Small electronics and appliance makers lay adhesive and sealant by hand, and the beads vary from one operator to the next. They need a benchtop dispensing robot with three straight axes. It moves a syringe or valve along a taught path over work held in a fixture. An operator loads each part from the front. Dispenser, teach pendant and guard are separate units. The robot works indoors all shift, under dripping adhesive.

About 500 are made a year. The maker is an automation builder with turning, welding, milling, sheet-metal and painting shops. Outside suppliers print, mould, cast, forge and extrude, assemble electronics and stock motion parts.

| Need | Target or limit |
|---|---|
| Travel | 300 x 300 mm level, 100 mm vertical |
| Speed | 600 mm/s level, 320 mm/s vertical |
| Acceleration, fully loaded | 3 m/s² |
| Load | 10 kg work and fixture; 5 kg tool |
| Return to a taught point | within 0.01 mm |
| Height from fixture face to raised tool mount | at least 140 mm |
| Overall, cables unplugged | at most 540 wide, 580 deep, 660 mm high |
| Mass | at most 36 kg, for two people to lift |
| Supply | 230 V, 150 W |
| Stop, by button or guard | EN 60204-1 category 1; at rest in 0.3 s; no single fault defeats it |
| Power off | the loaded tool stays up |
| Fixtures | M4 on a 30 mm grid, 120 mm square; two 4 mm dowels 90 mm apart |
| Tool brackets | one row in an upright face: M4 14 and 30 mm apart, M5 50 mm apart |
| Signals | 24 V valve with end-of-shot contact; eight inputs, eight outputs; two 9-pin serial sockets in front |

The designer's answer:

**What each axis must push**

I estimate the moving parts at 1.6 kg for a table, 3.8 kg for a head and 1 kg for a vertical ram. With the loads, that makes 11.6 kg on the table, 9.8 kg on the head and 6 kg on the ram. At 3 m/s² the masses alone ask 11.6 x 3 = 35 N, 9.8 x 3 = 29 N and 6 x (9.8 + 3) = 77 N. With friction and rotors I allow 50, 45 and 95 N.

**Decisions**

1. **The table moves and the bridge stands still.** A travelling bridge would carry its beam (2.0 kg), rails and motor (1.6 kg) and the 9.8 kg head. That is 13.4 kg before any legs, against 11.6 kg, and both legs need driving. An arm held at one end bends at least 16 times as far under an end load as the same beam held at both ends does under a middle load. So X is the table, Y the head on a fixed beam, and Z the ram.

2. **The travel sets the footprint.** Across: 300 travel + 84 carriage + 53 for stops and their gaps = 437 mm between columns. Two 24 mm columns make 485. Front to back: 300 + 88 carriage + 72 for end pieces, dampers, spacer and gaps = 460 mm of base. The table sits 31 mm behind its carriage's middle, which brings its own middle under the tool's mounting face at mid-travel.

3. **Belts drive X and Y.** A 20 mm lead screw would turn at 1800 rpm for 600 mm/s, where a stepper has little torque left. A 16-tooth, 3 mm pitch pulley moves 48 mm a turn and needs 750 rpm. Half of the motor's 1.0 N m holding torque gives 0.5 / 0.00764 = 65 N against the 50 N needed. A 24-tooth pulley would give only 44 N. The pulley's hub points outward, so the belt pulls 12.6 mm from the motor's face: 2 x 55 N x 12.6 mm = 1.4 N m at rest, against an estimated 1.5 allowed. With the load close to the motor, a 50 N drive can raise this to 2.0 N m for a moment, over the 1.5. Before release the motor's maker must allow that, or the shaft's free end needs a bearing of its own; the motor's bearings are to be tested too. X and Y share every drive piece.

4. **A ball screw drives Z.** On the same belt drive, 95 N would ask 0.73 N m of a 0.9 N m motor. A 12 x 20 screw asks 95 x 0.020 / 2π = 0.30 N m and turns at 960 rpm. The load drives it backward with 6 x 9.8 x 0.020 / 2π = 0.19 N m, and a 0.6 N m power-off brake holds that. It sits on the screw's top end and closes whenever the ram stands still: on the motor it would hold nothing once the belt broke, and the loaded ram would fall onto its dampers. A motor in line above the screw would reach at least 664 mm. It therefore stands beside the screw in the hood's rear overhang, with a 1:1 belt. The brake, 15 mm high, stands on a plate above that belt, and the hood ends at 624 mm.

5. **Drips must miss the rails.** The table's two 15 mm rails lie under a fixed cover. The carriage reaches round the cover's skirts with 1.5 mm to spare. On the bridge, the carriage reaches forward through two 9 mm slots above and below a flat cover.

6. **Aluminium profiles on one casting.** Table bed and beam share the same trough, rail seats and motor mount. Together they hold about 1.3 dm³ of metal. In steel they would add 6.7 kg and bring the robot to 38.7 kg, so they are 6063 extrusions, as are the columns. The base frame joins bed, columns, feet and panels. A weldment would need stress relief and as many milled seats, so the frame is sand cast in A356 and milled. Pairs of 4 mm dowels set squareness, each pair in one round hole and one slot.

7. **Elastomer dampers end every travel.** Each takes 2 J, or 3 J in an emergency, over 5 mm. They stand 3.5 to 4.5 mm beyond the travel of X and Y, and 2 mm beyond that of Z. The loaded table brings 11.6 x 0.6² / 2 = 2.1 J and the head 1.8 J.

8. **Brake first, then cut the power.** A two-channel safety relay reads button and guard. The processor brakes in 0.2 s, which is 3 m/s² from full speed. After 0.5 s delayed contacts cut the 48 V motor supply and the brake's 24 V in any case. If the processor fails, that is too late: before release X and Y need power-off brakes too, Y's in a deeper tray, and the safety relay must stop the drivers and close all brakes in time for rest in 0.3 s, whatever the processor does. To leave the brakes half of that, the processor must stop the table in 0.15 s, with 11.6 x 0.6 / 0.15 = 46 N; both ways of stopping are to be tested. Capacitors of 3600 µF in all take up the 4 J of table and head braking together and rise to 67 V, below the drivers' 74 V. A loaded ram braked on its way down adds up to 2.2 J, less losses, which could pass 74 V. From 69 V on, the power board therefore switches in a 47 ohm braking resistor, without the processor. It takes 69² / 47 = 101 W, and the three axes give back at most 35 x 0.6 + 29 x 0.6 + 77 x 0.32 = 63 W. That case is to be tested.

9. **The electrics are one chassis.** Bottom and rear panel are wired on the bench. They meet the robot at three keyed plugs and one earth screw behind a hatch. Bridge cables rise inside the left column. Those for the head go on through a 16 x 12 mm chain lying on the beam's rear tray.

**How the pieces are made**

- Bed, beam, columns, X carriage, X cover and ram: extruded, then milled or drilled. The section does most of the shaping.
- Base frame: sand cast with 1.5° draft and about 2.5 mm of stock or more on milled faces.
- Table, Y carriage, saddle, tool plate, clamps and end pieces: milled 6061.
- Idlers and their shafts: turned.
- Shell, panels, hood, tray and flags: laser-cut sheet, bent where needed. The hood's top and left cheek are welded in.
- Fascia: moulded ABS, 3 mm. The control openings face 26° away from the mould's draw, so they are milled.
- Bought: rails, motors, belts, screw, bearings, dampers, sensors, chain, drivers, supplies, relay, controls.

**Order of assembly and service**

1. Build the table axis on its bed and the head axis in its beam. Tension each belt from the open back.
2. Wire the chassis on the bench.
3. Bolt front frame, fascia and table axis to the base frame.
4. Fit the left column with its harness, then the beam, then the right column.
5. Lower the two shell halves; fit carriage, end pieces, cover and table.
6. Fit the Y carriage, its cover and the tray; then the head, built on its back plate, the ram, chain and hood.
7. Raise the chassis, join its plugs through the hatch, and screw in the feet.

For service, the tray comes off to reach the Y motor and belt tensioner, and the chassis drops out whole. With the ram down on its dampers, the Z brake comes off on its plate to reach the Z belt.

**Check against the brief**

| Target | Verdict |
|---|---|
| Travel | met: 300 x 300 x 100 mm |
| Speed, acceleration | to be tested: forces suffice at half the holding torque, which the motors must still give at 750 and 960 rpm |
| Loads | to be tested with the acceleration |
| 0.01 mm return | to be tested; most at risk: it is 0.075° of the X and Y motors, which have no encoders. If it is missed, X and Y need linear encoders |
| Height under tool mount | met: 160 mm |
| Overall | met: 487 x 523 x 624 mm over hole plugs, stop button and guard plug |
| Mass | met: 32 kg |
| Supply | to be tested: all axes at full force and speed give 87 W, before losses |
| Stop | missed on a single fault: if the processor fails, the power is cut after 0.5 s and table and head coast, so 0.3 s is missed then. Otherwise to be tested: designed for 0.2 s |
| Tool stays up | met by the brake on the screw, even with the Z belt broken |
| Fixtures, tool brackets | met: 5 x 5 M4 holes 30 mm apart, two 4 mm dowel holes 90 mm apart; in the tool plate's front face M4 14 and 30 mm apart, M5 50 mm apart |
| Loading from the front | met: fully forward, the table's rear edge stands 75 mm ahead of the tool's mounting face |
| All shift, under drips | the rails lie under covers; the heat of motors and drivers over a shift and the life of belts, screw and chain are still to be worked out and tested |
| Signals | sockets and wiring met: two 9-pin sockets in front, a 37-pin one behind for inputs and outputs, a 3-pin one for valve and end-of-shot contact; the outputs, at about 23 V, to be tested |

**Weak spots I accept**

- The steppers run without encoders, so lost steps show only at the next homing. The load's inertia is about 20 times the rotor's, which the ramps must allow for.
- Z runs on one rail with blocks 46 mm apart, and the tool sits 167 mm below their middle. Side play in the blocks grows about 7 times at the tool.
- The table at full speed slightly exceeds its damper's everyday 2 J.
- The fixture holes go through the table, and the fixed cover lies 3 mm below. Overlong screws would scrape it.
- The power board's inlet and outlet plugs are alike. Swapped, they leave the drivers dead, so they are checked before power is put on.
- The stop must also be tested with an output fed from an outside supply.

**Weak spots I don't accept**

A Z belt that breaks in mid-move, or is broken when the next move opens the brake, drops the loaded ram up to 102 mm and then through the dampers' 5 mm stroke: 6 x 9.8 x 0.107 = 6.3 J, less friction. The two lower dampers take only 6 J in an emergency, and a hand may be under the tool. They must become stronger, and a sensor must close the brake when the screw doesn't follow the motor. The model has neither yet, and the fall is to be tested.

If the processor fails, table and head coast after a stop. The remedy in decision 8 is still to be worked out: the torque and closing time of the X and Y brakes, the safety relay's delay and contacts, and the 24 V supply, which two more brakes load with 2 x 0.17 = 0.34 A.

The model doesn't have this remedy yet: it still has the 0.2 s stop, and lacks the X and Y brakes, Y's deeper tray and the safety relay's control of drivers and all brakes.

design.py (build123d, millimetres) builds the pieces and their assembly, and ends with product, the parts list, where each made piece names the folder of its shop programs. Its other words: bodies: what moves as one, the first standing still; joins: how the copies of a body hold; joints: a tree, each at 0 in the pose drawn; stops: copies that meet at the end of a range; couples: gears, screws, belts and cables; cables: drawn only; order: each copy with the way it comes from, and how far; show: about six seconds of the product at work; slings: cloth or cord fast to two bodies; yearly: how many are made in a year; spec: the ratings, loads, sizes and flows of such a product; drives: what moves each axis; tools: tool points with their payload; unit: two parts of one bought reducer or screw. Part 1 of 4:

FILE: design.py
"""Benchtop dispensing robot with three axes, 300 x 300 x 100 mm.

The table (X) runs along the base, the head (Y) along the bridge, and the ram (Z) leaves the hood from below.
The pieces of a belt axis are drawn with x along the travel, y across it and z out of the rails' seat.
The pieces of the head are drawn with x across, y up and z out of the back plate.
"""

import math
from functools import cache
from itertools import accumulate
from typing import NamedTuple

from build123d import *


WIDTH, DEPTH, HEIGHT = 485, 500, 624
TRAVEL, Z_TRAVEL = 300, 100
TABLE_KG, TOOL_KG = 10, 5

# Base
BASE_Z = 20  # the feet's height
BASE_W, BASE_H, BASE_R = 422, 104, 16
BASE_FRONT, BASE_REAR = -345, 115
SHEET, BEND_R = 1.5, 1.5
PANEL_T, PANEL_W = 2, 414  # bottom panel
FOOT_D, FOOT_X, FOOT_YS = 25, 198, (-306, 61)
LIP_W, LIP_YS, LIP_SCREW_YS = 20, (-286, -8), (-262, -60)  # the shell's returns underneath
FRONT_T = 6
HATCH_XS, HATCH_YS, HATCH_LAP, HATCH_SCREW_YS = (-162, -58), (-325, -224), 12, (-310, -258)  # the opening in the bottom panel

# Cast base frame
FRAME_H, PARTING, DRAFT, STOCK, CAST_R = 81.5, 76, 1.5, 2.5, 3.5
SIDE_X, RIB_T, RIB_BOTTOM, DECK_T = 180, 10, 30, 6
RIB_YS, PAD_YS, PAD_IN = (-235, 5), (-235, 5, 100), 204
FRONT_SCREW_ZS, REAR_SCREW_Z = (25, 65), 70
BED_DOWEL_YS = (-223, 88)
DUCT, DUCT_Y, DUCT_IN = (20, 32), 64, 185  # the cables' way into the left column, wide enough for their plug

# Fascia
FASCIA_D, FASCIA_T, FASCIA_R = 34, 3, 7
CREASE, LEAN = 43, 26
RECESS_X, RECESS_Y, RECESS_W, RECESS_H, RECESS_D = 100, 24, 152, 22, 5
PORT_XS = (71, 137)
LABEL_X, LABEL_Y, LABEL_W, LABEL_H = 2, 25, 37, 27
CONTROL_ROW = 38  # up the slope from the crease
LAMP_X, PURGE_X, SELECTOR_X, MODE_X, START_X, STOP_X = -4, 22, 51, 82, 113, 163
BUTTON_HOLE, LAMP_HOLE = 16.2, 6.2
SELECTOR_CUT, MODE_CUT, CORNER_D = (20, 22), (13, 19.4), 2.5  # drilled corners let the switches' square bodies in
FASCIA_BOSSES = [(-160, 25), (-160, 80), (-28, 25), (137, 54), (137, 80)]

# Bridge
COLUMN_T, COLUMN_D, COLUMN_TOP, CAP_T = 24, 112, 471.5, 3
COLUMN_WALL, COLUMN_INNER = 4, 6
GROOVE_SPAN, GROOVE_W = 49, 5
FOOT_BOLT_SPAN, FOOT_BOLT_ZS = 82, (14, 75)
BEAM_Z, BEAM_H, BEAM_FRONT, BEAM_MOUTH = 408, 116, 2, 99
BEAM_BOLT_YS, BEAM_BOLT_SPAN, PLUG_HOLE = (11.5, 46), 107, 11
BEAM_DOWEL_Y, HARNESS_V = 39.5, 36  # the cables leave the column this far under the beam's middle
Y_COVER_H, Y_COVER_T, Y_COVER_SCREW_SPAN = 81, 3, 47
SPAN = WIDTH - 2 * COLUMN_T

# Guides, the same on all axes: miniature profile rail 15
RAIL_W, RAIL_H, RAIL_PITCH, RAIL_SINK = 15, 10, 40, 4.5
BLOCK_L, BLOCK_W, BLOCK_TOP, BLOCK_HOLES, BLOCK_PITCH = 42, 32, 16, (20, 25), 46
RAIL_L, Z_RAIL_L, RAIL_SPAN = 408, 200, 64
SHOULDER, SEAT_W = 1, 16
CARRIAGE_L, Y_CARRIAGE_L, CARRIAGE_T = 88, 84, 8
KEEL_Z, KEEL_PLAY = 12, 0.5  # the rib under a carriage: one row of blocks bears on its side, and the buffers meet its ends

# Belt drive of X and Y: HTD 3M, set to 55 N a run. The pulley's hub points outward, so the belt pulls 12.6 from the motor's face
TROUGH_W, FLOOR, BACK = 40, -16, -20
MOTOR_S, MOTOR_HOLES, PILOT_D, SHAFT_D, SHAFT_L, Z_SHAFT_L = 56.4, 47.14, 38.1, 8, 30, 21  # NEMA 23 face
MOTOR_L, Z_MOTOR_L, BRAKE_L, MOTOR_FLANGE = 56, 52, 15, 5
MOTOR_U = -189.5
BELT_PITCH, BELT_BACK, BELT_LAND, BELT_TIP = 3, 0.8, 0.38, 1.53
BELT_W, BELT_TEETH, PULLEY_TEETH, PULLEY_FACE, PULLEY_HUB, PULLEY_FLANGE_T = 15, 273, 16, 16.4, 8, 1.2
IDLER_D, IDLER_FLANGE_D, IDLER_FLANGE_T, IDLER_LIP = 18, 22, 1.2, 1.8
IDLER_BEARING = (6, 13, 5)  # 686
ANCHOR_US, TENSIONER_US, TENSIONER_W, TENSIONER_T, LOCK_SPAN, TAKE_UP, IDLER_WINDOW = (163, 171), (176, 206), 62, 8, 48, 4, 23.5
CLAMP_L, CLAMP_PLATE_T, CLAMP_SCREW_Z = 36, 1.5, 5
FLAG_V, FLAG_CORNER, FLAG_ARM_ZS, FLAG_US, FLAG_TIP = -17.5, 22.5, (-8, 0), (32, 44), -15
SENSOR_U, SENSOR_HOLES = -117, 19  # the flag keeps the sensor dark to the end of the buffer's stroke
BELT_Z = BACK + SHAFT_L - PULLEY_HUB - PULLEY_FLANGE_T - PULLEY_FACE / 2
PULLEY_R = PULLEY_TEETH * BELT_PITCH / math.tau
IDLER_R = IDLER_D / 2 + BELT_TIP
IDLER_V = IDLER_R - PULLEY_R  # this keeps the clamped run parallel to the rails
IDLER_L = PULLEY_FACE + 2 * IDLER_FLANGE_T
CLAMP_FACE = -PULLEY_R + BELT_LAND + 0.05
CLAMP_PAD = -PULLEY_R - BELT_BACK + 0.1  # the plate squeezes the belt's back by 0.1

# End stops of all axes: hollow dampers that take 2 J over their stroke; nothing else meets within it
BUFFER_D, BUFFER_H, BUFFER_STROKE, BUFFER_FLOOR, BUFFER_SINK, BUFFER_SPACER = 12, 11, 5, 3, 3, 20

# Table axis
X_MID, X_POSE = -125.5, 35  # the middle of the travel, and how far the carriage stands ahead of it
X_COVER_W, X_COVER_H, X_COVER_T, X_SKIRT = 123, 29, 2.5, 19
END_T, END_LIP = 14, 3
BED_W, BED_TOP_W, BED_FLANGE_T, BED_SCREW_SPAN = 136, 108, 5, 122
TABLE_W, TABLE_D, TABLE_T, TABLE_TOP, CHEEK_T = 186, 150, 10, 166, 13
TABLE_GRID = 30
DECK = BASE_Z + BASE_H
X_SEAT = BASE_Z + FRAME_H - BACK
BED_US = (X_MID - BASE_REAR + SHEET + 0.5, X_MID - BASE_FRONT)
CHEEK_TOP = TABLE_TOP - TABLE_T - X_SEAT

# Head
HEAD_X = -17
HOOD_W, HOOD_R, HOOD_T, HOOD_BOTTOM = 88, 6, 1, 345
HOOD_FRONT, HOOD_BACK, HOOD_REAR, HOOD_STEP = -84, -3, 70, 505
HOOD_SCREW_ZS = (371, 552)
Y_SEAT = BEAM_FRONT + Y_COVER_T + 1.5 + CARRIAGE_T + BLOCK_TOP
POST_TOP, POST_W, POST_V, DOWEL_U = Y_SEAT - HOOD_BACK, 7, 45, 4.5  # the arms through the beam's slots
HOOD_IN, HOOD_PLAY, PLATE_BEVEL = HOOD_W - 2 * HOOD_T, 0.3, 1  # play a side, for the bends and the powder
PLATE_W, PLATE_H, PLATE_T, PLATE_BOTTOM = HOOD_IN - 2 * HOOD_PLAY, 230, 10, HOOD_BOTTOM + 1
RAM_W, RAM_D, RAM_L, RAM_WEB, RAM_FLANGE, RAM_BACK, RAM_BOTTOM = 70, 29, 188, 5.5, 11, 33, -10
TOOL_W, TOOL_D, TOOL_T, TOOL_BACK = 85, 39, 10, 42
TOOL_M4_XS, TOOL_M5_XS = (-15, -7, 7, 15), (-25, 25)

# Inside the hood
SADDLE_Y, SADDLE_L, SADDLE_BACK, WING_BOTTOM, NUT_BOSS_H, NUT_BOSS_W = 152, 79, BLOCK_TOP - SHOULDER, -27, 13, 42
LEDGE_W, LEDGE_H = 4, 3
SCREW_Z, SCREW_D, SCREW_LEAD, SCREW_L, SCREW_END = 39, 12, 20, 192, 62
NUT_D, NUT_L, NUT_FLANGE_D, NUT_FLANGE_T, NUT_FLATS, NUT_PCD = 24, 40, 40, 10, 30, 32
SCREW_BEARING = (10, 22, 6)  # 7900
SUPPORT_Y, SUPPORT_H, SUPPORT_D, BEARING_CAP_T, SHOULDER_D = 204.5, 16, 55, 3, 18.5
Z_BELT_W, Z_BELT_TEETH, Z_PULLEY_TEETH, Z_PULLEY_FACE, Z_PULLEY_HUB = 9, 80, 24, 10.3, 7.5
MOTOR_PLATE_T, Z_TAKE_UP = 6, 2
BRAKE_D, BRAKE_HOLES, BRAKE_THREAD, BRAKE_BORE, BRAKE_HUB_L, BRAKE_PLATE_T = 56, (33, 33), 5, 18, 10, 4
BRAKE_POST_L, BRAKE_POST_SPAN, BRAKE_POST_YS = 20, 68, (14, 50)
BRAKE_NOTCH = (-HOOD_IN / 2, -29.5), (26, 34)  # the brake's cable rises here past the motor plate and the brake plate
BUFFER_X, BUFFER_OUT, STOP_W, STOP_H, STOP_D, STOP_SCREW_SPAN, STOP_SCREW_Y = 29, 22, 22, 12, 28, 14, 7.5
Z_FLAG_W, Z_FLAG_T, Z_FLAG_TIP, Z_SENSOR_Y = 16, 1, 6, 180
BEARINGS_PROUD = 0.3  # so that the cap bears on the outer rings
BEARINGS_TOP = SUPPORT_Y + SUPPORT_H + BEARINGS_PROUD
SCREW_SHOULDER = BEARINGS_TOP - 2 * SCREW_BEARING[2]
Z_PULLEY_R = Z_PULLEY_TEETH * BELT_PITCH / math.tau
Z_CENTRES = (Z_BELT_TEETH - Z_PULLEY_TEETH) * BELT_PITCH / 2
Z_MOTOR_Z = SCREW_Z - Z_CENTRES
Z_SENSOR_X = -(RAM_W + Z_FLAG_T) / 2
MOTOR_PLATE_D = HOOD_REAR - SHEET - HOOD_BACK + PLATE_T

# Cable chain: pitch, outside sizes, and each link's heading from the fixed end on
LINK_P, LINK_H, LINK_W, LINK_T = 20, 12, 16, 1.5
CHAIN_X, CHAIN_Y, CHAIN_RAMP = -184, 83, 20
CHAIN_HEADINGS = [0, 0, 0, 1, 1, 2, 2, 2, 3, 3, 3, 4, 4, 5, 7, 28, 72, 120, 143, 160, 168, 173, 177, 180, 180, 180]
EAR_V, EAR_T, BRACKET_T, BRACKET_W = 12.5, 2.5, 2, 40
GROMMET_HOLE, GROMMET_GROOVE, GROMMET_BORE, GROMMET_D, GROMMET_FLANGE, HEAD_GROMMET_X = 20.1, 20, 15, 25, 2, -30
BEAM_TOP = BEAM_Z + BEAM_H / 2
CHAIN_PINS = list(accumulate(CHAIN_HEADINGS, lambda p, a: (p[0] + LINK_P * math.cos(math.radians(a)), p[1] + LINK_P * math.sin(math.radians(a))),
                             initial=(0, LINK_H / 2)))
CHAIN_END_X, CHAIN_END_Z = CHAIN_X + CHAIN_PINS[-1][0], BEAM_TOP + CHAIN_PINS[-1][1]

# Electrics on the bottom panel (middle x, y) and on the rear panel (x, height)
DRIVER_XS, DRIVER_Y, DRIVER_SIZE = (-152, -114, -76), -115, (34, 118, 66)
MOTOR_SUPPLY, MOTOR_SUPPLY_SIZE, MOTOR_SUPPLY_HOLES = (120, -130), (159, 97, 30), (117, 77)
LOGIC_SUPPLY, LOGIC_SUPPLY_SIZE, LOGIC_SUPPLY_HOLES = (115, -290), (99, 82, 30), (74, 62)
RELAY, RELAY_SIZE, FILTER, FILTER_SIZE, EARTH_BAR, EARTH_BAR_SIZE = (-2, -285), (84, 70, 26), (110, 48), (48, 50, 26), (130, -18), (48, 9, 12)
EAR_OUT, EAR_H, STUD_D = 6, 3, 4
EARTH, FRAME_EARTH, SHELL_EARTH, SHELL_BOND = (165, 45), (-100, -250), (199, -190), (125, -220)
MOTION_BOARD, MOTION_BOARD_SIZE = (3, -145), (100, 140)
IO_BOARD, IO_BOARD_SIZE = (-95, 45), (104, 66)
POWER_BOARD, POWER_BOARD_SIZE = (8, -35), (100, 50)
PANEL_BOARD, PANEL_BOARD_SIZE = (-95, 55), (84, 50)  # behind the front frame
POLES, SOCKET_XS, SOCKET_Y, CHAIN_SOCKET_U = {"Bridge": 16, "Table": 8, "Front": 20, "Chain": 8}, {"Bridge": -148, "Table": -113, "Front": -75}, -222, 70
POLE_PITCH, SOCKET_L, SOCKET_H, SOCKET_EAR, PLUG_L, PLUG_NOSE = 3, 18, 11, 3.5, 10, 8
BOARD_T, BOARD_Z, BOARD_R, BOARD_HOLE, BOARD_EDGE = 1.6, 8, 2, 3.2, 4.5
INLET, IO_PORT, FAN, ROUND_PORT_XS, ROUND_PORT_Z = (165, 33), (-55, 45), (-128, 33), (46, 76, 106), 45
MOTION_PLUGS = {"Z driver": (-43, -52), "Y driver": (-43, -33), "X driver": (-43, -14), "IO link": (-43, 25), "brake": (-43, 52), "Z home": (-34, 63),
                "Y home": (-22, 63), "X home": (-10, 63), "power good": (4, 63),
                "panel link": (-25, -63), "pendant": (0, -63), "computer": (15, -63), "relay": (31, -63), "supply": (42, -48)}
IO_PLUGS = {"link": (20, -26), "socket": (10, 26), "fan": (-32, 26), "dispenser": (45, -15), "remote": (45, 0)}
POWER_PLUGS = {"in": (42, 0), "out": (-42, 0), "power good": (28, -19)}
PANEL_PLUGS = {"lamp": (-27, -18), "purge": (-13, -18), "mode": (1, -18), "start": (15, -18), "selector": (35, 0), "link": (-15, 18)}
REAR_EARTH, INLET_SCREWS, FAN_S, FAN_T, FAN_HOLES = (130, 22), 40, 60, 25, 50
DSUB_9, DSUB_37 = 25, 63.5  # screw spacing of D-subminiature shells E and C

# Metric screws: pitch, clearance hole, counterbore
PITCH = {3: 0.5, 4: 0.7, 5: 0.8, 6: 1}
CLEARANCE = {3: 3.4, 4: 4.5, 5: 5.5, 6: 6.6}
COUNTERBORE = {3: 6.5, 4: 8, 5: 10, 6: 11}
DOWEL_D, DOWEL_DEEP, DOWEL_SLOT = 4, 6, 2
DOWEL_FREE, DOWEL_TIGHT = 4.02, 3.98  # the reamers for a sliding and a pressed dowel
CLINCH = {3: (4.2, 6.3, 1.5), 4: (5.4, 7.9, 2)}  # shank, body, height

UP, DOWN, RIGHT, LEFT, PLUS_Y, MINUS_Y = (0, 0, 1), (0, 0, -1), (1, 0, 0), (-1, 0, 0), (0, 1, 0), (0, -1, 0)
ON_BASE = (Align.CENTER, Align.CENTER, Align.MIN)
UNDER = (Align.CENTER, Align.CENTER, Align.MAX)
BOTH = (-1, 1)


# Features

class Holes(NamedTuple):
    """Like holes: their mouths, the way out of them, and a counterbore (head, sink) or a countersink (head alone). A slot lies along a way."""
    name: str
    kind: str
    at: list
    out: tuple
    d: float
    depth: float
    blind: bool = False
    head: float = 0
    sink: float = 0
    along: tuple = ()

    @property
    def pilot(self):
        """Diameter and depth of the drilled hole under a thread or a reamed hole."""
        if self.kind == "tapped":
            return self.d - PITCH[self.d], self.depth + 2.5 * PITCH[self.d] * self.blind
        return (round(self.d - 0.2, 1), self.depth + self.blind) if self.kind == "reamed" else (self.d, self.depth)

    def seats(self, place=Location()):
        """Where the screws' heads bear."""
        return [place * facing(Vector(p) - Vector(self.out) * self.sink, self.out) for p in self.at]


class Bent(NamedTuple):
    """The section of a bent sheet: the corners of its middle line and the inner radius at each."""
    plane: Plane
    corners: list
    radii: list
    gauge: float


def drilled(name, at, out, d, depth):
    return Holes(name, "drilled", at, out, d, depth)


def passing(name, at, out, m, depth, sink=0):
    return Holes(name, "drilled", at, out, CLEARANCE[m], depth, head=COUNTERBORE[m] if sink else 0, sink=sink)


def countersunk(name, at, out, m, depth):
    return Holes(name, "drilled", at, out, CLEARANCE[m], depth, head=2.24 * m)


def tapped(name, at, out, m, depth, blind=False):
    return Holes(name, "tapped", at, out, m, depth, blind)


def reamed(name, at, out, d, depth, blind=False):
    return Holes(name, "reamed", at, out, d, depth, blind)


def pressed(name, at, out, depth=DOWEL_DEEP, blind=True):
    return reamed(name, at, out, DOWEL_TIGHT, depth, blind)


def locating(name, at, out, depth, blind=False):
    """For a pair of dowels: a hole for the first, and for the second a slot that takes up the error in their pitch."""
    hole, slot = at
    along = tuple((Vector(slot) - Vector(hole)).normalized())
    return reamed(name, [hole], out, DOWEL_FREE, depth, blind), Holes(f"{name}, slot", "slot", [slot], out, DOWEL_FREE, depth, blind, along=along)


def facing(point, out):
    return Plane(point, z_dir=out).location


def grid(xs, ys, z):
    return [(x, y, z) for x in xs for y in ys]


def pair(span, middle=0):
    return middle - span / 2, middle + span / 2


def drill(groups):
    """Cuts groups of holes into the part that is being built."""
    for holes in groups.values():
        if holes.along:
            with BuildSketch(Plane(holes.at[0], holes.along, holes.out)) as slot:
                SlotCenterToCenter(DOWEL_SLOT, holes.d)
            extrude(slot.sketch, amount=-holes.depth, mode=Mode.SUBTRACT)
            continue
        with Locations(*[facing(p, holes.out) for p in holes.at]):
            Cylinder(holes.d / 2, holes.depth, align=UNDER, mode=Mode.SUBTRACT)
            if holes.blind:
                Cylinder(holes.pilot[0] / 2, holes.pilot[1], align=UNDER, mode=Mode.SUBTRACT)
            if holes.sink:
                Cylinder(holes.head / 2, holes.sink, align=UNDER, mode=Mode.SUBTRACT)
            elif holes.head:
                Cone(holes.d / 2, holes.head / 2, (holes.head - holes.d) / 2, align=UNDER, mode=Mode.SUBTRACT)


def named(*groups):
    return {holes.name: holes for holes in groups}


def block(xs, ys, zs, mode=Mode.ADD):
    """A box between two values on each axis."""
    with Locations((sum(xs) / 2, sum(ys) / 2, sum(zs) / 2)):
        Box(abs(xs[1] - xs[0]), abs(ys[1] - ys[0]), abs(zs[1] - zs[0]), mode=mode)


def patch(xs, ys, radius=0, mode=Mode.ADD):
    """A rectangle between two values on each axis of the sketch."""
    with Locations((sum(xs) / 2, sum(ys) / 2)):
        if radius:
            RectangleRounded(abs(xs[1] - xs[0]), abs(ys[1] - ys[0]), radius, mode=mode)
        else:
            Rectangle(abs(xs[1] - xs[0]), abs(ys[1] - ys[0]), mode=mode)


def disc(d, zs, at=(0, 0), mode=Mode.ADD):
    with Locations((*at, min(zs))):
        Cylinder(d / 2, abs(zs[1] - zs[0]), align=ON_BASE, mode=mode)


def duct(xs, z):
    """A cable way along x, in the part that is being built."""
    with BuildSketch(Plane.YZ.offset(xs[0])) as slot:
        with Locations((DUCT_Y, z)):
            SlotOverall(DUCT[1], DUCT[0], rotation=90)
    extrude(slot.sketch, amount=xs[1] - xs[0], mode=Mode.SUBTRACT)


def lead_in(point, out, d, size=0.5):
    """The chamfer at the mouth of a bore."""
    with Locations(facing(point, out)):
        Cone(d / 2, d / 2 + size, size, align=UNDER, mode=Mode.SUBTRACT)


def outline(points, mode=Mode.ADD):
    """A polygon in the sketch, whichever way round its points run."""
    area = sum(a[0] * b[1] - a[1] * b[0] for a, b in zip(points, [*points[1:], points[0]]))
    Polygon(*(points if area > 0 else points[::-1]), align=None, mode=mode)


def symmetric(half):
    """A whole outline from its right half."""
    return [*half, *[(-x, y) for x, y in reversed(half)]]


def strip(bent):
    with BuildSketch(bent.plane) as section:
        with BuildLine():
            FilletPolyline(*bent.corners, radius=[r + bent.gauge / 2 for r in bent.radii])
        trace(line_width=bent.gauge)
    return section.sketch


def base_outline(inset=0, bottom=0):
    """The base seen from the front, in the sketch that is being built."""
    w, top, r = BASE_W / 2 - inset, BASE_H - inset, BASE_R - inset
    patch((-w, w), (bottom, top), r)
    patch((-w, w), (bottom, top - r))


def belt_centres():
    """The distance from pulley to idler at which the belt has its number of teeth."""
    c = TRAVEL
    for _ in range(5):
        tilt = 2 * math.atan(IDLER_V / c)
        c = (BELT_TEETH * BELT_PITCH - PULLEY_R * (math.pi - tilt) - IDLER_R * (math.pi + tilt)) / 2
    return c


IDLER_U = MOTOR_U + belt_centres()

# Where the groups of pieces stand
BASE = Pos(0, 0, BASE_Z)
FRONT = Plane((0, BASE_FRONT, BASE_Z), RIGHT, MINUS_Y).location
FASCIA = FRONT * Pos(0, 0, FRONT_T)
SLOPE = Pos(0, CREASE, FASCIA_D) * Rot(-LEAN, 0, 0) * Pos(0, CONTROL_ROW, 0)
REAR = Plane((0, BASE_REAR - SHEET, BASE_Z), RIGHT, MINUS_Y).location
X_AXIS = Plane((0, X_MID, X_SEAT), MINUS_Y, UP).location
Y_AXIS = Plane((0, Y_SEAT, BEAM_Z), LEFT, MINUS_Y).location
Z_AXIS = Plane((HEAD_X, HOOD_BACK - PLATE_T, PLATE_BOTTOM), RIGHT, MINUS_Y).location
BELT_AXES = (X_AXIS, Y_AXIS)
CARRIAGES = (X_AXIS * Pos(X_POSE, 0, 0), Y_AXIS * Pos(-HEAD_X, 0, 0))
X_CARRIAGE, Y_CARRIAGE = CARRIAGES
SADDLE = Z_AXIS * Pos(0, SADDLE_Y, 0)
HOOD = Pos(HEAD_X, 0, HOOD_BOTTOM)
COLUMNS = [Pos(side * SPAN / 2, 0, BASE_Z) for side in BOTH]
CHAIN = Pos(CHAIN_X, CHAIN_Y, BEAM_TOP)


# Base

REAR_FACE = BASE_REAR - SHEET
PANEL_BOSSES = [(x, y) for x in pair(2 * SIDE_X) for y in (BASE_FRONT + 9, *RIB_YS)]
FOOT_BOLT_YS = pair(FOOT_BOLT_SPAN, COLUMN_D / 2)
REAR_SCREW_XS = (-110, 0, 130)
DUCT_Z = sum(FOOT_BOLT_ZS) / 2
FOOT_DOWELS = [(y, DUCT_Z) for y in FOOT_BOLT_YS]
BED_DOWELS = [(BED_SCREW_SPAN / 2, y) for y in BED_DOWEL_YS]
FRAME_HOLES = named(
    tapped("bed", grid(pair(BED_SCREW_SPAN), PAD_YS, FRAME_H), UP, 6, 13, blind=True),
    tapped("feet", grid(pair(2 * FOOT_X), FOOT_YS, 0), DOWN, 6, 20, blind=True),
    tapped("bottom panel", [(x, y, 0) for x, y in PANEL_BOSSES], DOWN, 4, 9, blind=True),
    tapped("front frame", [(x, BASE_FRONT, z) for x in pair(2 * SIDE_X) for z in FRONT_SCREW_ZS], MINUS_Y, 5, 12, blind=True),
    tapped("rear panel", [(x, REAR_FACE, REAR_SCREW_Z) for x in REAR_SCREW_XS], PLUS_Y, 4, 8, blind=True),
    tapped("left column", [(-SPAN / 2, y, z) for y in FOOT_BOLT_YS for z in FOOT_BOLT_ZS], LEFT, 6, 16, blind=True),
    tapped("right column", [(SPAN / 2, y, z) for y in FOOT_BOLT_YS for z in FOOT_BOLT_ZS], RIGHT, 6, 16, blind=True),
    drilled("fixture", grid(pair(300), (RIB_YS[0] + 15, FOOT_YS[1]), PARTING), UP, 6.6, DECK_T),
    tapped("earth", [(*FRAME_EARTH, PARTING - DECK_T), *grid(pair(2 * SHELL_BOND[0]), [SHELL_BOND[1]], PARTING - DECK_T)], DOWN, 4, DECK_T),
    *locating("bed's dowels", [(x, y, FRAME_H) for x, y in BED_DOWELS], UP, DOWEL_DEEP, blind=True),
    pressed("left dowels", [(-SPAN / 2, y, z) for y, z in FOOT_DOWELS], LEFT),
    pressed("right dowels", [(SPAN / 2, y, z) for y, z in FOOT_DOWELS], RIGHT),
)


def frame_wall():
    """The right side wall of the casting where it leaves the parting, with its bosses and the column's pad."""
    boss, pad_out = 21, SPAN / 2 + STOCK + 2
    with BuildSketch() as plan:
        patch(pair(RIB_T, SIDE_X), (BASE_FRONT, RIB_YS[1]))
        patch(pair(boss, SIDE_X), (BASE_FRONT - STOCK - 2, BASE_FRONT + 17))
        patch((SIDE_X, FOOT_X + 10), pair(boss, FOOT_YS[0]))
        patch(pair(boss, SIDE_X), pair(boss, RIB_YS[0]))
        patch(pair(boss, SIDE_X), (RIB_YS[1] - 11, RIB_YS[1] + 19))
        patch((SIDE_X, pad_out), (0, RIB_YS[1] + 19))
        patch((PAD_IN, pad_out), (0, COLUMN_D))
        patch((FOOT_X - 11, pad_out), pair(boss, FOOT_YS[1]))
        fillet(plan.vertices(), 2.6)
    return plan.sketch


def drafted(ys, bottom):
    """The section of a rib that hangs from the parting."""
    slope = (PARTING - bottom) * math.tan(math.radians(DRAFT))
    outline([(ys[0], PARTING), (ys[0] + slope, bottom), (ys[1] - slope, bottom), (ys[1], PARTING)])


@cache
def frame_casting():
    """The base frame as cast, with stock on the faces that are milled."""
    deck, rear_beam = PARTING - DECK_T, (PAD_YS[2] - 6, REAR_FACE + STOCK)
    with BuildPart() as casting:
        with BuildSketch(Plane.YZ) as front:
            drafted(pair(RIB_T, RIB_YS[0]), RIB_BOTTOM)
            drafted(pair(44, RIB_YS[0]), deck)
            fillet([v for v in front.vertices().group_by(Axis.Y)[1] if abs(v.X - RIB_YS[0]) < RIB_T], CAST_R)
        extrude(amount=SIDE_X, both=True)
        with BuildSketch(Plane.YZ) as rear:
            drafted(pair(RIB_T - 1, RIB_YS[1] + 0.5), RIB_BOTTOM)
            drafted((RIB_YS[1], PAD_YS[2]), deck)
            drafted(rear_beam, deck - DECK_T)
            fillet(rear.vertices().group_by(Axis.Y)[2], CAST_R)
        extrude(amount=PAD_IN + 4, both=True)
        with BuildSketch(Plane.XY.offset(PARTING)):  # the X motor hangs through here
            patch(pair(84), (RIB_YS[1] + 9, rear_beam[0] + 0.5), 8)
        extrude(amount=-2 * DECK_T - 1, taper=-DRAFT, mode=Mode.SUBTRACT)
        with BuildSketch(Plane.XY.offset(PARTING)):
            for x in pair(BED_SCREW_SPAN):
                for y in PAD_YS[:2]:
                    patch(pair(20, x), pair(18, y), 5)
        extrude(amount=-2 * DECK_T, taper=DRAFT)
        with BuildSketch(Plane.XY.offset(PARTING)):
            for side in BOTH:
                patch((side * (PAD_IN - 1), side * (SPAN / 2 + STOCK + 1)), (3, COLUMN_D - 3), 3)
                for front, rear in ((PAD_YS[0], BED_DOWEL_YS[0]), (PAD_YS[1], PAD_YS[1]), (BED_DOWEL_YS[1], PAD_YS[2])):
                    patch(pair(20, side * (BED_SCREW_SPAN / 2 - 2)), (front - 8, rear + 8), 4)
        extrude(amount=FRAME_H + STOCK - PARTING, taper=2 * DRAFT)
        wall = extrude(Pos(0, 0, PARTING) * frame_wall(), amount=-(PARTING + STOCK), taper=DRAFT, mode=Mode.PRIVATE)
        add([wall, wall.mirror(Plane.YZ)])
        fillet(casting.edges(Select.NEW).filter_by_position(Axis.Z, 1, PARTING - 0.1), 2.2)
    return casting.part


def make_base_frame():
    with BuildPart() as frame:
        add(frame_casting())
        block(pair(SPAN), (BASE_FRONT, REAR_FACE), (0, FRAME_H), Mode.INTERSECT)
        duct((-SPAN / 2, -DUCT_IN), DUCT_Z)
        drill(FRAME_HOLES)
    return frame.part


END_SCREW_SPAN, END_SCREW_IN = 92, (END_T + END_LIP) / 2
END_SCREW_YS = (BASE_FRONT + END_SCREW_IN, BASE_REAR - END_SCREW_IN)
LIP_SCREW_X = BASE_W / 2 - LIP_W + 7
SHELL_X, SHELL_Z, SHELL_GAP = (BASE_W - SHEET) / 2, BASE_H - SHEET / 2, 0.5
IDLER_NOTCH_W, IDLER_NOTCH_IN = 30, 11.5  # under the front end piece, room for the X idler's flange to the end of its take-up
SHELL_BENT = Bent(Plane.XZ, [(BASE_W / 2 - LIP_W, SHEET / 2), (SHELL_X, SHEET / 2), (SHELL_X, SHELL_Z), (SHELL_GAP / 2, SHELL_Z)], [BEND_R, BASE_R - SHEET], SHEET)
SHELL_HOLES = named(
    passing("end pieces", grid([END_SCREW_SPAN / 2], END_SCREW_YS, BASE_H), UP, 4, SHEET),
    drilled("clinch nuts", grid([LIP_SCREW_X], LIP_SCREW_YS, SHEET), UP, CLINCH[4][0], SHEET),
    drilled("earth stud", [(*SHELL_EARTH, SHEET)], UP, STUD_D, SHEET),
)


def make_right_shell():  # the two halves meet under the X end pieces
    side = SHELL_BENT._replace(corners=[(SHELL_X, 0), *SHELL_BENT.corners[2:]], radii=SHELL_BENT.radii[1:])
    with BuildPart() as shell:
        extrude(Pos(0, BASE_FRONT, 0) * strip(side), amount=BASE_REAR - BASE_FRONT, dir=PLUS_Y)
        block(pair(BASE_W), (LIP_YS[0] - SHEET, LIP_YS[1] + SHEET), (0, BEND_R + 1.5 * SHEET), Mode.SUBTRACT)  # bend reliefs
        extrude(Pos(0, LIP_YS[0], 0) * strip(SHELL_BENT), amount=LIP_YS[1] - LIP_YS[0], dir=PLUS_Y)
        block(pair(BASE_W), (-1, BASE_REAR), (0, FRAME_H + 1), Mode.SUBTRACT)  # the column's pad comes through here
        with BuildSketch(Plane.XY.offset(BASE_H)):
            patch(pair(RAIL_SPAN + BLOCK_W + 3), (BASE_FRONT + END_T + 1, BASE_REAR - END_T - 1), 2)
            patch(pair(IDLER_NOTCH_W), (BASE_FRONT + IDLER_NOTCH_IN, X_MID), 2)
        extrude(amount=-SHEET, mode=Mode.SUBTRACT)
        drill(SHELL_HOLES)
    return shell.part


def make_left_shell():
    with BuildPart() as shell:
        add(make_right_shell())
        mirror(about=Plane.YZ, mode=Mode.REPLACE)
    return shell.part


def around(middle, size, z):
    return grid(pair(size[0], middle[0]), pair(size[1], middle[1]), z)


def board_holes(size):
    return size[0] - 2 * BOARD_EDGE, size[1] - 2 * BOARD_EDGE


def ear_span(size):
    return size[0] + 2 * EAR_OUT


def socket_width(name):
    return POLES[name] // 2 * POLE_PITCH + 2


def socket_ears(name, x=0, y=0):
    """The screws of a harness socket whose mouth is at that point."""
    return grid(pair(socket_width(name) + 2 * SOCKET_EAR, x), [y + SOCKET_L / 2], 0)


BOARDS = ((MOTION_BOARD, MOTION_BOARD_SIZE), (IO_BOARD, IO_BOARD_SIZE), (POWER_BOARD, POWER_BOARD_SIZE))
UNITS = ((RELAY, RELAY_SIZE), (FILTER, FILTER_SIZE), (EARTH_BAR, EARTH_BAR_SIZE))
DRIVER_HOLES = DRIVER_SIZE[1] - 6
REAR_LIP_SCREWS = [(x, BASE_REAR - LIP_W + 7) for x in (-30, 115)]
HATCH_SCREW_XS = (HATCH_XS[0] - HATCH_LAP / 2, HATCH_XS[1] + HATCH_LAP / 2)
BOTTOM_HOLES = named(
    passing("frame", [(x, y, -PANEL_T) for x, y in PANEL_BOSSES] + grid(pair(2 * LIP_SCREW_X), LIP_SCREW_YS, -PANEL_T), DOWN, 4, PANEL_T),
    passing("rear panel", [(x, y, -PANEL_T) for x, y in REAR_LIP_SCREWS], DOWN, 4, PANEL_T),
    passing("supplies", around(MOTOR_SUPPLY, MOTOR_SUPPLY_HOLES[::-1], -PANEL_T) + around(LOGIC_SUPPLY, LOGIC_SUPPLY_HOLES, -PANEL_T), DOWN, 3, PANEL_T),
    drilled("standoffs", [p for middle, size in BOARDS for p in around(middle, board_holes(size), 0)]
            + [p for name, x in SOCKET_XS.items() for p in socket_ears(name, x, SOCKET_Y)], UP, CLINCH[3][0], PANEL_T),
    drilled("earth stud", [(*EARTH, 0)], UP, STUD_D, PANEL_T),
    drilled("unit studs", grid(DRIVER_XS, pair(DRIVER_HOLES, DRIVER_Y), 0) + [(x, y, 0) for (mid, y), size in UNITS for x in pair(ear_span(size), mid)], UP,
            STUD_D, PANEL_T),
    drilled("clinch nuts", grid(HATCH_SCREW_XS, HATCH_SCREW_YS, 0), UP, CLINCH[4][0], PANEL_T),
)


def make_bottom_panel():  # with the rear panel it is a chassis that is wired on the bench
    with BuildPart() as panel:
        with BuildSketch():
            patch(pair(PANEL_W), (BASE_FRONT + 1, BASE_REAR - 2), 4)
            with Locations(*[(side * (FOOT_X + 10), y) for side in BOTH for y in FOOT_YS]):
                SlotCenterToCenter(20, FOOT_D + 3, mode=Mode.SUBTRACT)
            patch(HATCH_XS, HATCH_YS, 4, Mode.SUBTRACT)
        extrude(amount=-PANEL_T)
        drill(BOTTOM_HOLES)
    return panel.part


HATCH = BASE * Pos(0, 0, -PANEL_T)
HATCH_HOLES = named(passing("bottom panel", grid(HATCH_SCREW_XS, HATCH_SCREW_YS, -PANEL_T), DOWN, 4, PANEL_T))


def make_hatch():  # behind it lie the three plugs and the earth screw that join the chassis to the robot
    with BuildPart() as hatch:
        with BuildSketch():
            patch((HATCH_XS[0] - HATCH_LAP, HATCH_XS[1] + HATCH_LAP), (HATCH_YS[0] - HATCH_LAP / 2, HATCH_YS[1] + HATCH_LAP / 2), 4)
            with Locations((sum(HATCH_XS) / 2, sum(HATCH_YS) / 2)), GridLocations(10, 0, 9, 1):  # air comes in ahead of the drivers
                SlotOverall(80, 4, rotation=90, mode=Mode.SUBTRACT)
        extrude(amount=-PANEL_T)
        drill(HATCH_HOLES)
    return hatch.part


def dsub_cutout(screws):
    """The opening for a D-subminiature socket and its two jack screws, in the sketch that is being built."""
    w = (screws - 5.5) / 2
    outline([(-w, 5.5), (w, 5.5), (w - 2, -5.5), (2 - w, -5.5)])
    with GridLocations(screws, 0, 2, 1):
        Circle(1.6)


REAR_BENT = Bent(Plane.ZY, [(-SHEET / 2, BASE_H - SHEET), (-SHEET / 2, SHEET / 2), (LIP_W - SHEET, SHEET / 2)], [BEND_R], SHEET)
REAR_HOLES = named(
    passing("frame", [(x, REAR_SCREW_Z, -SHEET) for x in REAR_SCREW_XS], DOWN, 4, SHEET),
    passing("fan", around(FAN, (FAN_HOLES, FAN_HOLES), -SHEET), DOWN, 4, SHEET),
    passing("inlet", [(x, INLET[1], -SHEET) for x in pair(INLET_SCREWS, INLET[0])], DOWN, 3, SHEET),
    drilled("earth stud", [(*REAR_EARTH, 0)], UP, STUD_D, SHEET),
    drilled("round sockets", [(x, ROUND_PORT_Z, -SHEET) for x in ROUND_PORT_XS], DOWN, BUTTON_HOLE, SHEET),
    drilled("clinch nuts", [(x, SHEET, REAR_FACE - y) for x, y in REAR_LIP_SCREWS], PLUS_Y, CLINCH[4][0], SHEET),
)


def make_rear_panel():
    with BuildPart() as panel:
        extrude(strip(REAR_BENT), amount=BASE_W / 2, both=True)
        with BuildSketch(Plane.XY.offset(-SHEET)):
            base_outline(SHEET + 0.2, bottom=BEND_R + 1.5 * SHEET)
            patch((FAN[0] + FAN_S / 2 + 2, INLET[0] - 27), (0, 2 * BASE_R))
        extrude(amount=LIP_W, mode=Mode.INTERSECT)
        with BuildSketch():
            with Locations(INLET):
                RectangleRounded(27.5, 47.5, 2)  # IEC 60320 C14 inlet with switch
            with Locations(IO_PORT):
                dsub_cutout(DSUB_37)
            for dy in range(-21, 22, 6):
                with Locations((FAN[0], FAN[1] + dy)):
                    SlotOverall(round(2 * math.sqrt(27**2 - dy**2)), 4)
        extrude(amount=-SHEET, mode=Mode.SUBTRACT)
        drill(REAR_HOLES)
    return panel.part


FRONT_HOLES = named(
    passing("frame", grid(pair(2 * SIDE_X), FRONT_SCREW_ZS, FRONT_T), UP, 5, FRONT_T),
    passing("fascia", [(x, y, 0) for x, y in FASCIA_BOSSES], DOWN, 4, FRONT_T),
    tapped("panel board", around(PANEL_BOARD, board_holes(PANEL_BOARD_SIZE), 0), DOWN, 3, FRONT_T),
)


def make_front_frame():
    with BuildPart() as frame:
        with BuildSketch():
            base_outline()
            for xs, ys in (((-124, -66), (14, 90)), ((-19, 126), (51, 92)), ((148, 173), (45, 92)), ((50, 160), (12, 34))):  # windows
                patch(xs, ys, 4, Mode.SUBTRACT)
        extrude(amount=FRONT_T)
        drill(FRONT_HOLES)
    return frame.part


FASCIA_DRAFT, BOSS_D, BOSS_HOLE, PIN_DRAFT, ROOT_R = 2, 7.8, 3.4, 0.6, 0.8
CUT_OUTS = ((SELECTOR_X, SELECTOR_CUT), (MODE_X, MODE_CUT))
CONTROL_HOLES = named(
    drilled("buttons", [(x, 0, 0) for x in (PURGE_X, START_X, STOP_X)], UP, BUTTON_HOLE, FASCIA_T + 1),
    drilled("lamp", [(LAMP_X, 0, 0)], UP, LAMP_HOLE, FASCIA_T + 1),
    drilled("corners", [p for x, size in CUT_OUTS for p in around((x, 0), [side - CORNER_D / math.sqrt(2) + 0.1 for side in size], 0)], UP, CORNER_D,
            FASCIA_T + 1),
)


@cache
def fascia_body(inset):
    """The fascia as a solid, or with inset the room inside it."""
    past = 10
    lean, draft = math.radians(LEAN), math.tan(math.radians(FASCIA_DRAFT))
    front, crease = FASCIA_D - inset, CREASE - inset * math.tan(lean / 2)
    with BuildPart() as body:
        with BuildSketch(Plane.XY.offset(-past)):
            base_outline(inset - past * draft, bottom=-4 * past)
        extrude(amount=FASCIA_D + 2 * past, taper=FASCIA_DRAFT)
        with BuildSketch(Plane.YZ) as side:
            outline([(-5 * past, -past), (crease + (front + past) / math.tan(lean), -past), (crease, front), (-5 * past, front)])
            fillet(side.vertices().sort_by_distance((crease, front, 0))[0], 25 - inset)
        extrude(amount=BASE_W, both=True, mode=Mode.INTERSECT)
        fronts = [face for face in body.faces() if face.normal_at().Z > 0.5]
        rim = [edge for face in fronts for edge in face.edges() if sum(edge in other.edges() for other in fronts) == 1 and edge.center().Y > -3 * past]
        fillet(rim, FASCIA_R - inset)
        with BuildSketch(Plane.YZ):
            outline([(inset, 0), (2 * BASE_H, 0), (2 * BASE_H, 2 * FASCIA_D), (inset + FASCIA_D * draft, 2 * FASCIA_D)])
        extrude(amount=BASE_W, both=True, mode=Mode.INTERSECT)
    return body.part


def fascia_recess(grow):
    with BuildPart() as recess:
        with BuildSketch(Plane.XY.offset(FASCIA_D - RECESS_D - grow)):
            patch(pair(RECESS_W - 2 + 2 * grow, RECESS_X), pair(RECESS_H - 2 + 2 * grow, RECESS_Y), 1.5 + grow)
        extrude(amount=RECESS_D + 2 * grow + 1, taper=-10)
        fillet(recess.edges().group_by(Axis.Z)[0], ROOT_R + grow)
    return recess.part


@cache
def fascia_outside():
    with BuildPart() as outside:
        add(fascia_body(0))
        add(fascia_recess(0), mode=Mode.SUBTRACT)
    return outside.part


@cache
def fascia_room():
    """What the mould's core takes up: the inside, less the bosses, with their pilot holes and the sockets' openings."""
    with BuildPart() as room:
        add(fascia_body(FASCIA_T))
        add(fascia_recess(FASCIA_T), mode=Mode.SUBTRACT)
        fillet(room.edges(Select.NEW), ROOT_R)
        with BuildSketch():
            with Locations(*FASCIA_BOSSES):
                Circle(BOSS_D / 2)
        extrude(amount=FASCIA_D, taper=-PIN_DRAFT, mode=Mode.SUBTRACT)
        fillet(room.edges(Select.NEW).filter_by_position(Axis.Z, 1, FASCIA_D), ROOT_R)
        for x, y in FASCIA_BOSSES:
            depth = FASCIA_D - FASCIA_T + 0.3 - max(y - CREASE, 0) * math.tan(math.radians(LEAN))
            with Locations((x, y)):
                Cone(BOSS_HOLE / 2, BOSS_HOLE / 2 - depth * math.tan(math.radians(PIN_DRAFT)), depth, align=ON_BASE)
        with BuildSketch(Plane.XY.offset(FASCIA_D - RECESS_D)):
            with Locations(*[(x, RECESS_Y) for x in PORT_XS]):
                dsub_cutout(DSUB_9)
        extrude(amount=-FASCIA_T)
    return room.part


def make_fascia():
    with BuildPart() as fascia:
        add(fascia_outside())
        add(fascia_room(), mode=Mode.SUBTRACT)
        with BuildSketch(Plane(SLOPE)):
            for holes in CONTROL_HOLES.values():
                with Locations(*holes.at):
                    Circle(holes.d / 2)
            for x, (w, h) in CUT_OUTS:
                patch(pair(w, x), pair(h))
        extrude(amount=-FASCIA_T - 1, mode=Mode.SUBTRACT)
    return fascia.part


# Belt axes: what the X bed and the beam have in common

def rail_holes(length):
    count = length // RAIL_PITCH
    return [(k - (count - 1) / 2) * RAIL_PITCH for k in range(count)]


RAIL_US = rail_holes(RAIL_L)
RIB_IN, RIB_TOP = TROUGH_W / 2 + 8, -6
SEAT_VS = ((RAIL_SPAN - RAIL_W) / 2, (RAIL_SPAN - RAIL_W) / 2 + SEAT_W)
ANCHOR_U, LOCK_U, LOCK_VS = sum(ANCHOR_US) / 2, sum(TENSIONER_US) / 2, pair(LOCK_SPAN)
PILOT_BORE, SENSOR_WINDOW, SENSOR_POCKET = PILOT_D + 0.1, (9, 15), 10.5
AXIS_HOLES = named(
    tapped("rails", grid(RAIL_US, pair(RAIL_SPAN), 0), UP, 3, -RIB_TOP),
    tapped("motor", around((MOTOR_U, 0), (MOTOR_HOLES, MOTOR_HOLES), BACK), DOWN, 4, 9, blind=True),
    tapped("sensor", grid(pair(SENSOR_HOLES, SENSOR_U), [FLAG_V], BACK), DOWN, 3, FLOOR - BACK),
    tapped("anchor and lock screws", grid([ANCHOR_U, LOCK_U], LOCK_VS, BACK), DOWN, 4, 9.5, blind=True),
)


def rib_voids(outer):
    return [[(side * v, w) for v, w in ((RIB_IN, FLOOR), (outer, FLOOR), (outer, RIB_TOP), (RIB_IN, RIB_TOP))] for side in BOTH]


def extruded(section, voids, span):
    """A length of profile along x, in the part that is being built."""
    with BuildPart() as profile:
        with BuildSketch(Plane.YZ.offset(span[0])):
            outline(section)
            for void in voids:
                outline(void, Mode.SUBTRACT)
        extrude(amount=span[1] - span[0])
    add(profile.part)


def axis_cuts():
    """Rail seats, the motor's pilot bore, and the windows of idler and sensor."""
    for side in BOTH:
        block(pair(2 * SPAN), [side * v for v in SEAT_VS], (0, SHOULDER), Mode.SUBTRACT)
    with BuildSketch(Plane.XY.offset(BACK)) as openings:
        with Locations((MOTOR_U, 0)):
            Circle(PILOT_BORE / 2)
        with Locations((IDLER_U, IDLER_V)):
            SlotCenterToCenter(2 * TAKE_UP, IDLER_WINDOW)
    extrude(openings.sketch, amount=FLOOR - BACK, mode=Mode.SUBTRACT)
    with BuildSketch(Plane.XY.offset(BACK)) as pocket:
        with Locations((SENSOR_U, FLAG_V)):
            RectangleRounded(*SENSOR_WINDOW, 2.2)
    extrude(pocket.sketch, amount=SENSOR_POCKET, mode=Mode.SUBTRACT)
    lead_in((MOTOR_U, 0, BACK), DOWN, PILOT_BORE)


BED_SECTION = symmetric([(TROUGH_W / 2, FLOOR), (TROUGH_W / 2, SHOULDER), (BED_TOP_W / 2, SHOULDER), (BED_TOP_W / 2, BACK + BED_FLANGE_T),
                         (BED_W / 2, BACK + BED_FLANGE_T), (BED_W / 2, BACK)])
BED_VOIDS = rib_voids(BED_TOP_W / 2 - 4)
BED_HOLES = AXIS_HOLES | named(
    passing("frame", grid([X_MID - y for y in PAD_YS], pair(BED_SCREW_SPAN), BACK + BED_FLANGE_T), UP, 6, BED_FLANGE_T),
    tapped("end pieces", grid([X_MID - y for y in END_SCREW_YS], pair(END_SCREW_SPAN), SHOULDER), UP, 4, SHOULDER - RIB_TOP),
    pressed("dowels", [(X_MID - y, x, BACK) for x, y in BED_DOWELS], DOWN, BED_FLANGE_T, blind=False),
)


def make_x_bed():
    with BuildPart() as bed:
        extruded(BED_SECTION, BED_VOIDS, BED_US)
        axis_cuts()
        drill(BED_HOLES)
    return bed.part


COVER_BLOCK_T, COVER_BLOCK_SCREW_SPAN = 12, 70
COVER_BLOCK_U = (SPAN - COVER_BLOCK_T) / 2
BEAM_LIP, Y_COVER_BACK = Y_SEAT - BEAM_FRONT, Y_SEAT - BEAM_FRONT - Y_COVER_T
BEAM_SECTION = symmetric([
    (TROUGH_W / 2, FLOOR), (TROUGH_W / 2, SHOULDER), (BEAM_H / 2 - 4.5, SHOULDER), (BEAM_H / 2 - 4.5, BEAM_LIP - 18), (BEAM_MOUTH / 2, BEAM_LIP - 14),
    (BEAM_MOUTH / 2, BEAM_LIP), (BEAM_H / 2 - 0.5, BEAM_LIP), (BEAM_H / 2, BEAM_LIP - 0.5), (BEAM_H / 2, BACK)])
BEAM_VOIDS = rib_voids(BEAM_MOUTH / 2)
TRAY_POSTS = grid(pair(260), pair(88), BACK)

BEAM_HOLES = AXIS_HOLES | named(
    tapped("cover blocks", grid(pair(2 * COVER_BLOCK_U), pair(COVER_BLOCK_SCREW_SPAN), 0), UP, 4, -RIB_TOP),
    tapped("tray posts", TRAY_POSTS, DOWN, 4, FLOOR - BACK),
    *[tapped(name, [(side * SPAN / 2, v, Y_SEAT - y) for v in pair(BEAM_BOLT_SPAN) for y in BEAM_BOLT_YS], (side, 0, 0), 5, 16, blind=True)
      for side, name in ((1, "left column"), (-1, "right column"))],
    *[pressed(name, grid([side * SPAN / 2], pair(BEAM_BOLT_SPAN), Y_SEAT - BEAM_DOWEL_Y), (side, 0, 0), blind=False)  # reamed to the drill's point
      for side, name in ((1, "left dowels"), (-1, "right dowels"))],
    tapped("chain socket", [(CHAIN_SOCKET_U + u, v, BACK) for v, u, _ in socket_ears("Chain", HARNESS_V)], DOWN, 3, 6, blind=True),
)


def make_beam():
    with BuildPart() as beam:
        extruded(BEAM_SECTION, BEAM_VOIDS, pair(SPAN))
        axis_cuts()
        drill(BEAM_HOLES)
    return beam.part


CARRIAGE_TOP = BLOCK_TOP + CARRIAGE_T
BLOCK_US = [u for middle in pair(BLOCK_PITCH) for u in pair(BLOCK_HOLES[0], middle)]
KEEL_VS = (KEEL_PLAY - (RAIL_SPAN - BLOCK_W) / 2, (RAIL_SPAN - BLOCK_W) / 2)
CLAMP_VS = (CLAMP_FACE, 2)
CLAMP_SCREWS = [(u, sum(CLAMP_VS) / 2) for u in pair(11)]
CARRIAGE_HOLES = named(
    passing("guide blocks", grid(BLOCK_US, [v for middle in pair(RAIL_SPAN) for v in pair(BLOCK_HOLES[1], middle)], CARRIAGE_TOP), UP, 3, CARRIAGE_T, sink=3.5),
    passing("belt clamp", [(u, v, CARRIAGE_TOP) for u, v in CLAMP_SCREWS], UP, 4, CARRIAGE_TOP - KEEL_Z, sink=4.5),
)
CLAMP_BOTTOM, CLAMP_GROOVE, CLAMP_GROOVE_D = BELT_Z - BELT_W / 2, 2, 1.3
CLAMP_STEP = BELT_Z + BELT_W / 2 + 1
CLAMP_GROOVE_US = [(k + 0.5) * BELT_PITCH - CLAMP_L / 2 for k in range(CLAMP_L // BELT_PITCH)]
PLATE_SCREW_US = pair(26)
CLAMP_HOLES = named(
    tapped("carriage", [(u, v, KEEL_Z) for u, v in CLAMP_SCREWS], UP, 4, 10, blind=True),
    tapped("plate", [(u, CLAMP_PAD, CLAMP_SCREW_Z) for u in PLATE_SCREW_US], MINUS_Y, 3, CLAMP_VS[1] - CLAMP_PAD),
)


def make_belt_clamp():  # six teeth hold each end of the belt
    with BuildPart() as clamp:
        block(pair(CLAMP_L), CLAMP_VS, (CLAMP_BOTTOM, KEEL_Z))
        block(pair(CLAMP_L), (CLAMP_PAD, CLAMP_FACE), (CLAMP_STEP, KEEL_Z))
        with BuildSketch(Plane.XZ.offset(-CLAMP_PAD)):
            with Locations(*[(u, CLAMP_STEP - BELT_W) for u in CLAMP_GROOVE_US]):
                SlotOverall(2 * BELT_W, CLAMP_GROOVE, rotation=90)
        extrude(amount=CLAMP_PAD - CLAMP_FACE - CLAMP_GROOVE_D, mode=Mode.SUBTRACT)
        drill(CLAMP_HOLES)
    return clamp.part


CLAMP_PLATE_V = CLAMP_PAD - CLAMP_PLATE_T / 2
CLAMP_PLATE_BENT = Bent(Plane.XY, [(-CLAMP_L / 2, CLAMP_PLATE_V), (FLAG_CORNER, CLAMP_PLATE_V), (FLAG_CORNER, FLAG_V), (FLAG_US[1], FLAG_V)], [BEND_R] * 2,
                        CLAMP_PLATE_T)
CLAMP_PLATE_HOLES = named(passing("clamp", grid(PLATE_SCREW_US, [CLAMP_PAD - CLAMP_PLATE_T], CLAMP_SCREW_Z), MINUS_Y, 3, CLAMP_PLATE_T))


def make_clamp_plate():  # its cranked arm carries the home flag beside the belt
    with BuildPart() as plate:
        extrude(strip(CLAMP_PLATE_BENT), amount=CLAMP_L, both=True)
        with BuildSketch(Plane.XZ) as blank:
            patch(pair(CLAMP_L), (CLAMP_BOTTOM, KEEL_Z - 0.1))
            patch((0, FLAG_US[1]), FLAG_ARM_ZS)
            patch(FLAG_US, (FLAG_TIP, FLAG_ARM_ZS[0]))
            fillet(blank.vertices(), 1)
        extrude(amount=TROUGH_W, both=True, mode=Mode.INTERSECT)
        drill(CLAMP_PLATE_HOLES)
    return plate.part


JACK_L, SHAFT_SEAT, SHAFT_HEAD = 20, 8, (10, 1.5)
IDLER_BOTTOM = BELT_Z - IDLER_L / 2
TENSIONER_BACK, TENSION_Z, SPIGOT_TOP = BACK - TENSIONER_T, BACK - TENSIONER_T / 2, IDLER_BOTTOM - 0.5
TENSIONER_HOLES = named(
    reamed("idler shaft", [(IDLER_U, IDLER_V, TENSIONER_BACK)], DOWN, SHAFT_SEAT, SPIGOT_TOP - TENSIONER_BACK)._replace(head=SHAFT_HEAD[0] + 1, sink=SHAFT_HEAD[1] + 0.3),
)
ANCHOR_HOLES = named(
    passing("axis", grid([ANCHOR_U], LOCK_VS, TENSIONER_BACK), DOWN, 4, TENSIONER_T),
    tapped("tension screw", [(ANCHOR_US[0], IDLER_V, TENSION_Z)], LEFT, 4, ANCHOR_US[1] - ANCHOR_US[0]),
)


def back_block(span):
    with BuildSketch(Plane.XY.offset(TENSIONER_BACK)) as plan:
        patch(span, pair(TENSIONER_W), 1.5)
    extrude(plan.sketch, amount=TENSIONER_T)


def make_tensioner():  # on the axis' open back: its spigot runs in the idler's window, the anchor's screw pushes it out and two screws lock it
    with BuildPart() as tensioner:
        back_block(TENSIONER_US)
        disc(IDLER_WINDOW - 0.2, (BACK, SPIGOT_TOP), (IDLER_U, IDLER_V))
        with BuildSketch(Plane.XY.offset(BACK)):
            with Locations(*grid([LOCK_U], LOCK_VS, 0)):
                SlotCenterToCenter(2 * TAKE_UP, CLEARANCE[4])
        extrude(amount=-TENSIONER_T, mode=Mode.SUBTRACT)
        drill(TENSIONER_HOLES)
    return tensioner.part


def make_tension_anchor():
    with BuildPart() as anchor:
        back_block(ANCHOR_US)
        drill(ANCHOR_HOLES)
    return anchor.part


IDLER_LIP_D, IDLER_BORE = IDLER_BEARING[1] - 2, IDLER_BEARING[1] + 0.03  # for retaining compound: a press fit would pinch so thin a bearing


def make_idler():
    with BuildPart() as idler:
        disc(IDLER_D, (0, IDLER_L))
        disc(IDLER_FLANGE_D, (0, IDLER_FLANGE_T))
        disc(IDLER_FLANGE_D, (IDLER_L - IDLER_FLANGE_T, IDLER_L))
        disc(IDLER_LIP_D, (0, IDLER_L), mode=Mode.SUBTRACT)
        disc(IDLER_BORE, (IDLER_LIP, IDLER_L), mode=Mode.SUBTRACT)
        lead_in((0, 0, IDLER_L), UP, IDLER_BORE, 0.3)
    return idler.part


SHAFT_BOTTOM = TENSIONER_BACK + 0.3
SHAFT_SHOULDER = IDLER_BOTTOM + IDLER_LIP - SHAFT_BOTTOM
CLIP_GROOVE, CLIP_T = (4, 0.8), 0.7  # DIN 6799 size 4
SHAFT_GROOVE = IDLER_BOTTOM + IDLER_L - SHAFT_BOTTOM
IDLER_SHAFT_L, SHAFT_PRESS_D, JOURNAL_D = SHAFT_GROOVE + 2.5, SHAFT_SEAT + 0.03, IDLER_BEARING[0] - 0.01


def make_idler_shaft():
    with BuildPart() as shaft:
        disc(SHAFT_HEAD[0], (0, SHAFT_HEAD[1]))
        disc(SHAFT_PRESS_D, (0, SHAFT_SHOULDER))
        disc(JOURNAL_D, (0, SHAFT_GROOVE))
        disc(CLIP_GROOVE[0], (0, IDLER_SHAFT_L))
        disc(JOURNAL_D, (SHAFT_GROOVE + CLIP_GROOVE[1], IDLER_SHAFT_L))
        rims = shaft.edges().filter_by(GeomType.CIRCLE)
        chamfer([rims.sort_by(Axis.Z)[-1], rims.filter_by_position(Axis.Z, SHAFT_SHOULDER - 0.1, SHAFT_SHOULDER + 0.1).sort_by(SortBy.RADIUS)[-1]], 0.3)
    return shaft.part


# Table axis

SADDLE_IN, SADDLE_OUT, WING_ZS, CHEEK_BEVEL = 50, 56, (4.5, 11), 9
CHEEK_V = (TABLE_W - CHEEK_T) / 2
TABLE_SCREW_US = pair(64)
TABLE_DOWELS = [(0, CHEEK_V), (10, -CHEEK_V)]  # staggered, so that the table fits one way only


def x_carriage_section(stock=0):
    """The carriage's profile: over the rails, under the cover's skirts and up to the table."""
    out, keel = TABLE_W / 2, (KEEL_VS[0] - stock, KEEL_VS[1] + stock)
    return [(keel[0], BLOCK_TOP - stock), (keel[0], KEEL_Z - stock), (keel[1], KEEL_Z - stock), (keel[1], BLOCK_TOP - stock)] + symmetric([
        (SADDLE_IN, BLOCK_TOP - stock), (SADDLE_IN, WING_ZS[0]), (out - CHEEK_BEVEL, WING_ZS[0]), (out, WING_ZS[0] + CHEEK_BEVEL), (out, CHEEK_TOP + stock),
        (out - CHEEK_T, CHEEK_TOP + stock), (out - CHEEK_T, WING_ZS[1]), (SADDLE_OUT, WING_ZS[1]), (SADDLE_OUT, CARRIAGE_TOP)])


X_CARRIAGE_HOLES = CARRIAGE_HOLES | named(
    tapped("table", grid(TABLE_SCREW_US, pair(2 * CHEEK_V), CHEEK_TOP), UP, 5, 13.5, blind=True),
    pressed("dowels", [(u, v, CHEEK_TOP) for u, v in TABLE_DOWELS], UP),
)


def make_x_carriage():
    with BuildPart() as carriage:
        extruded(x_carriage_section(), [], pair(CARRIAGE_L))
        drill(X_CARRIAGE_HOLES)
    return carriage.part
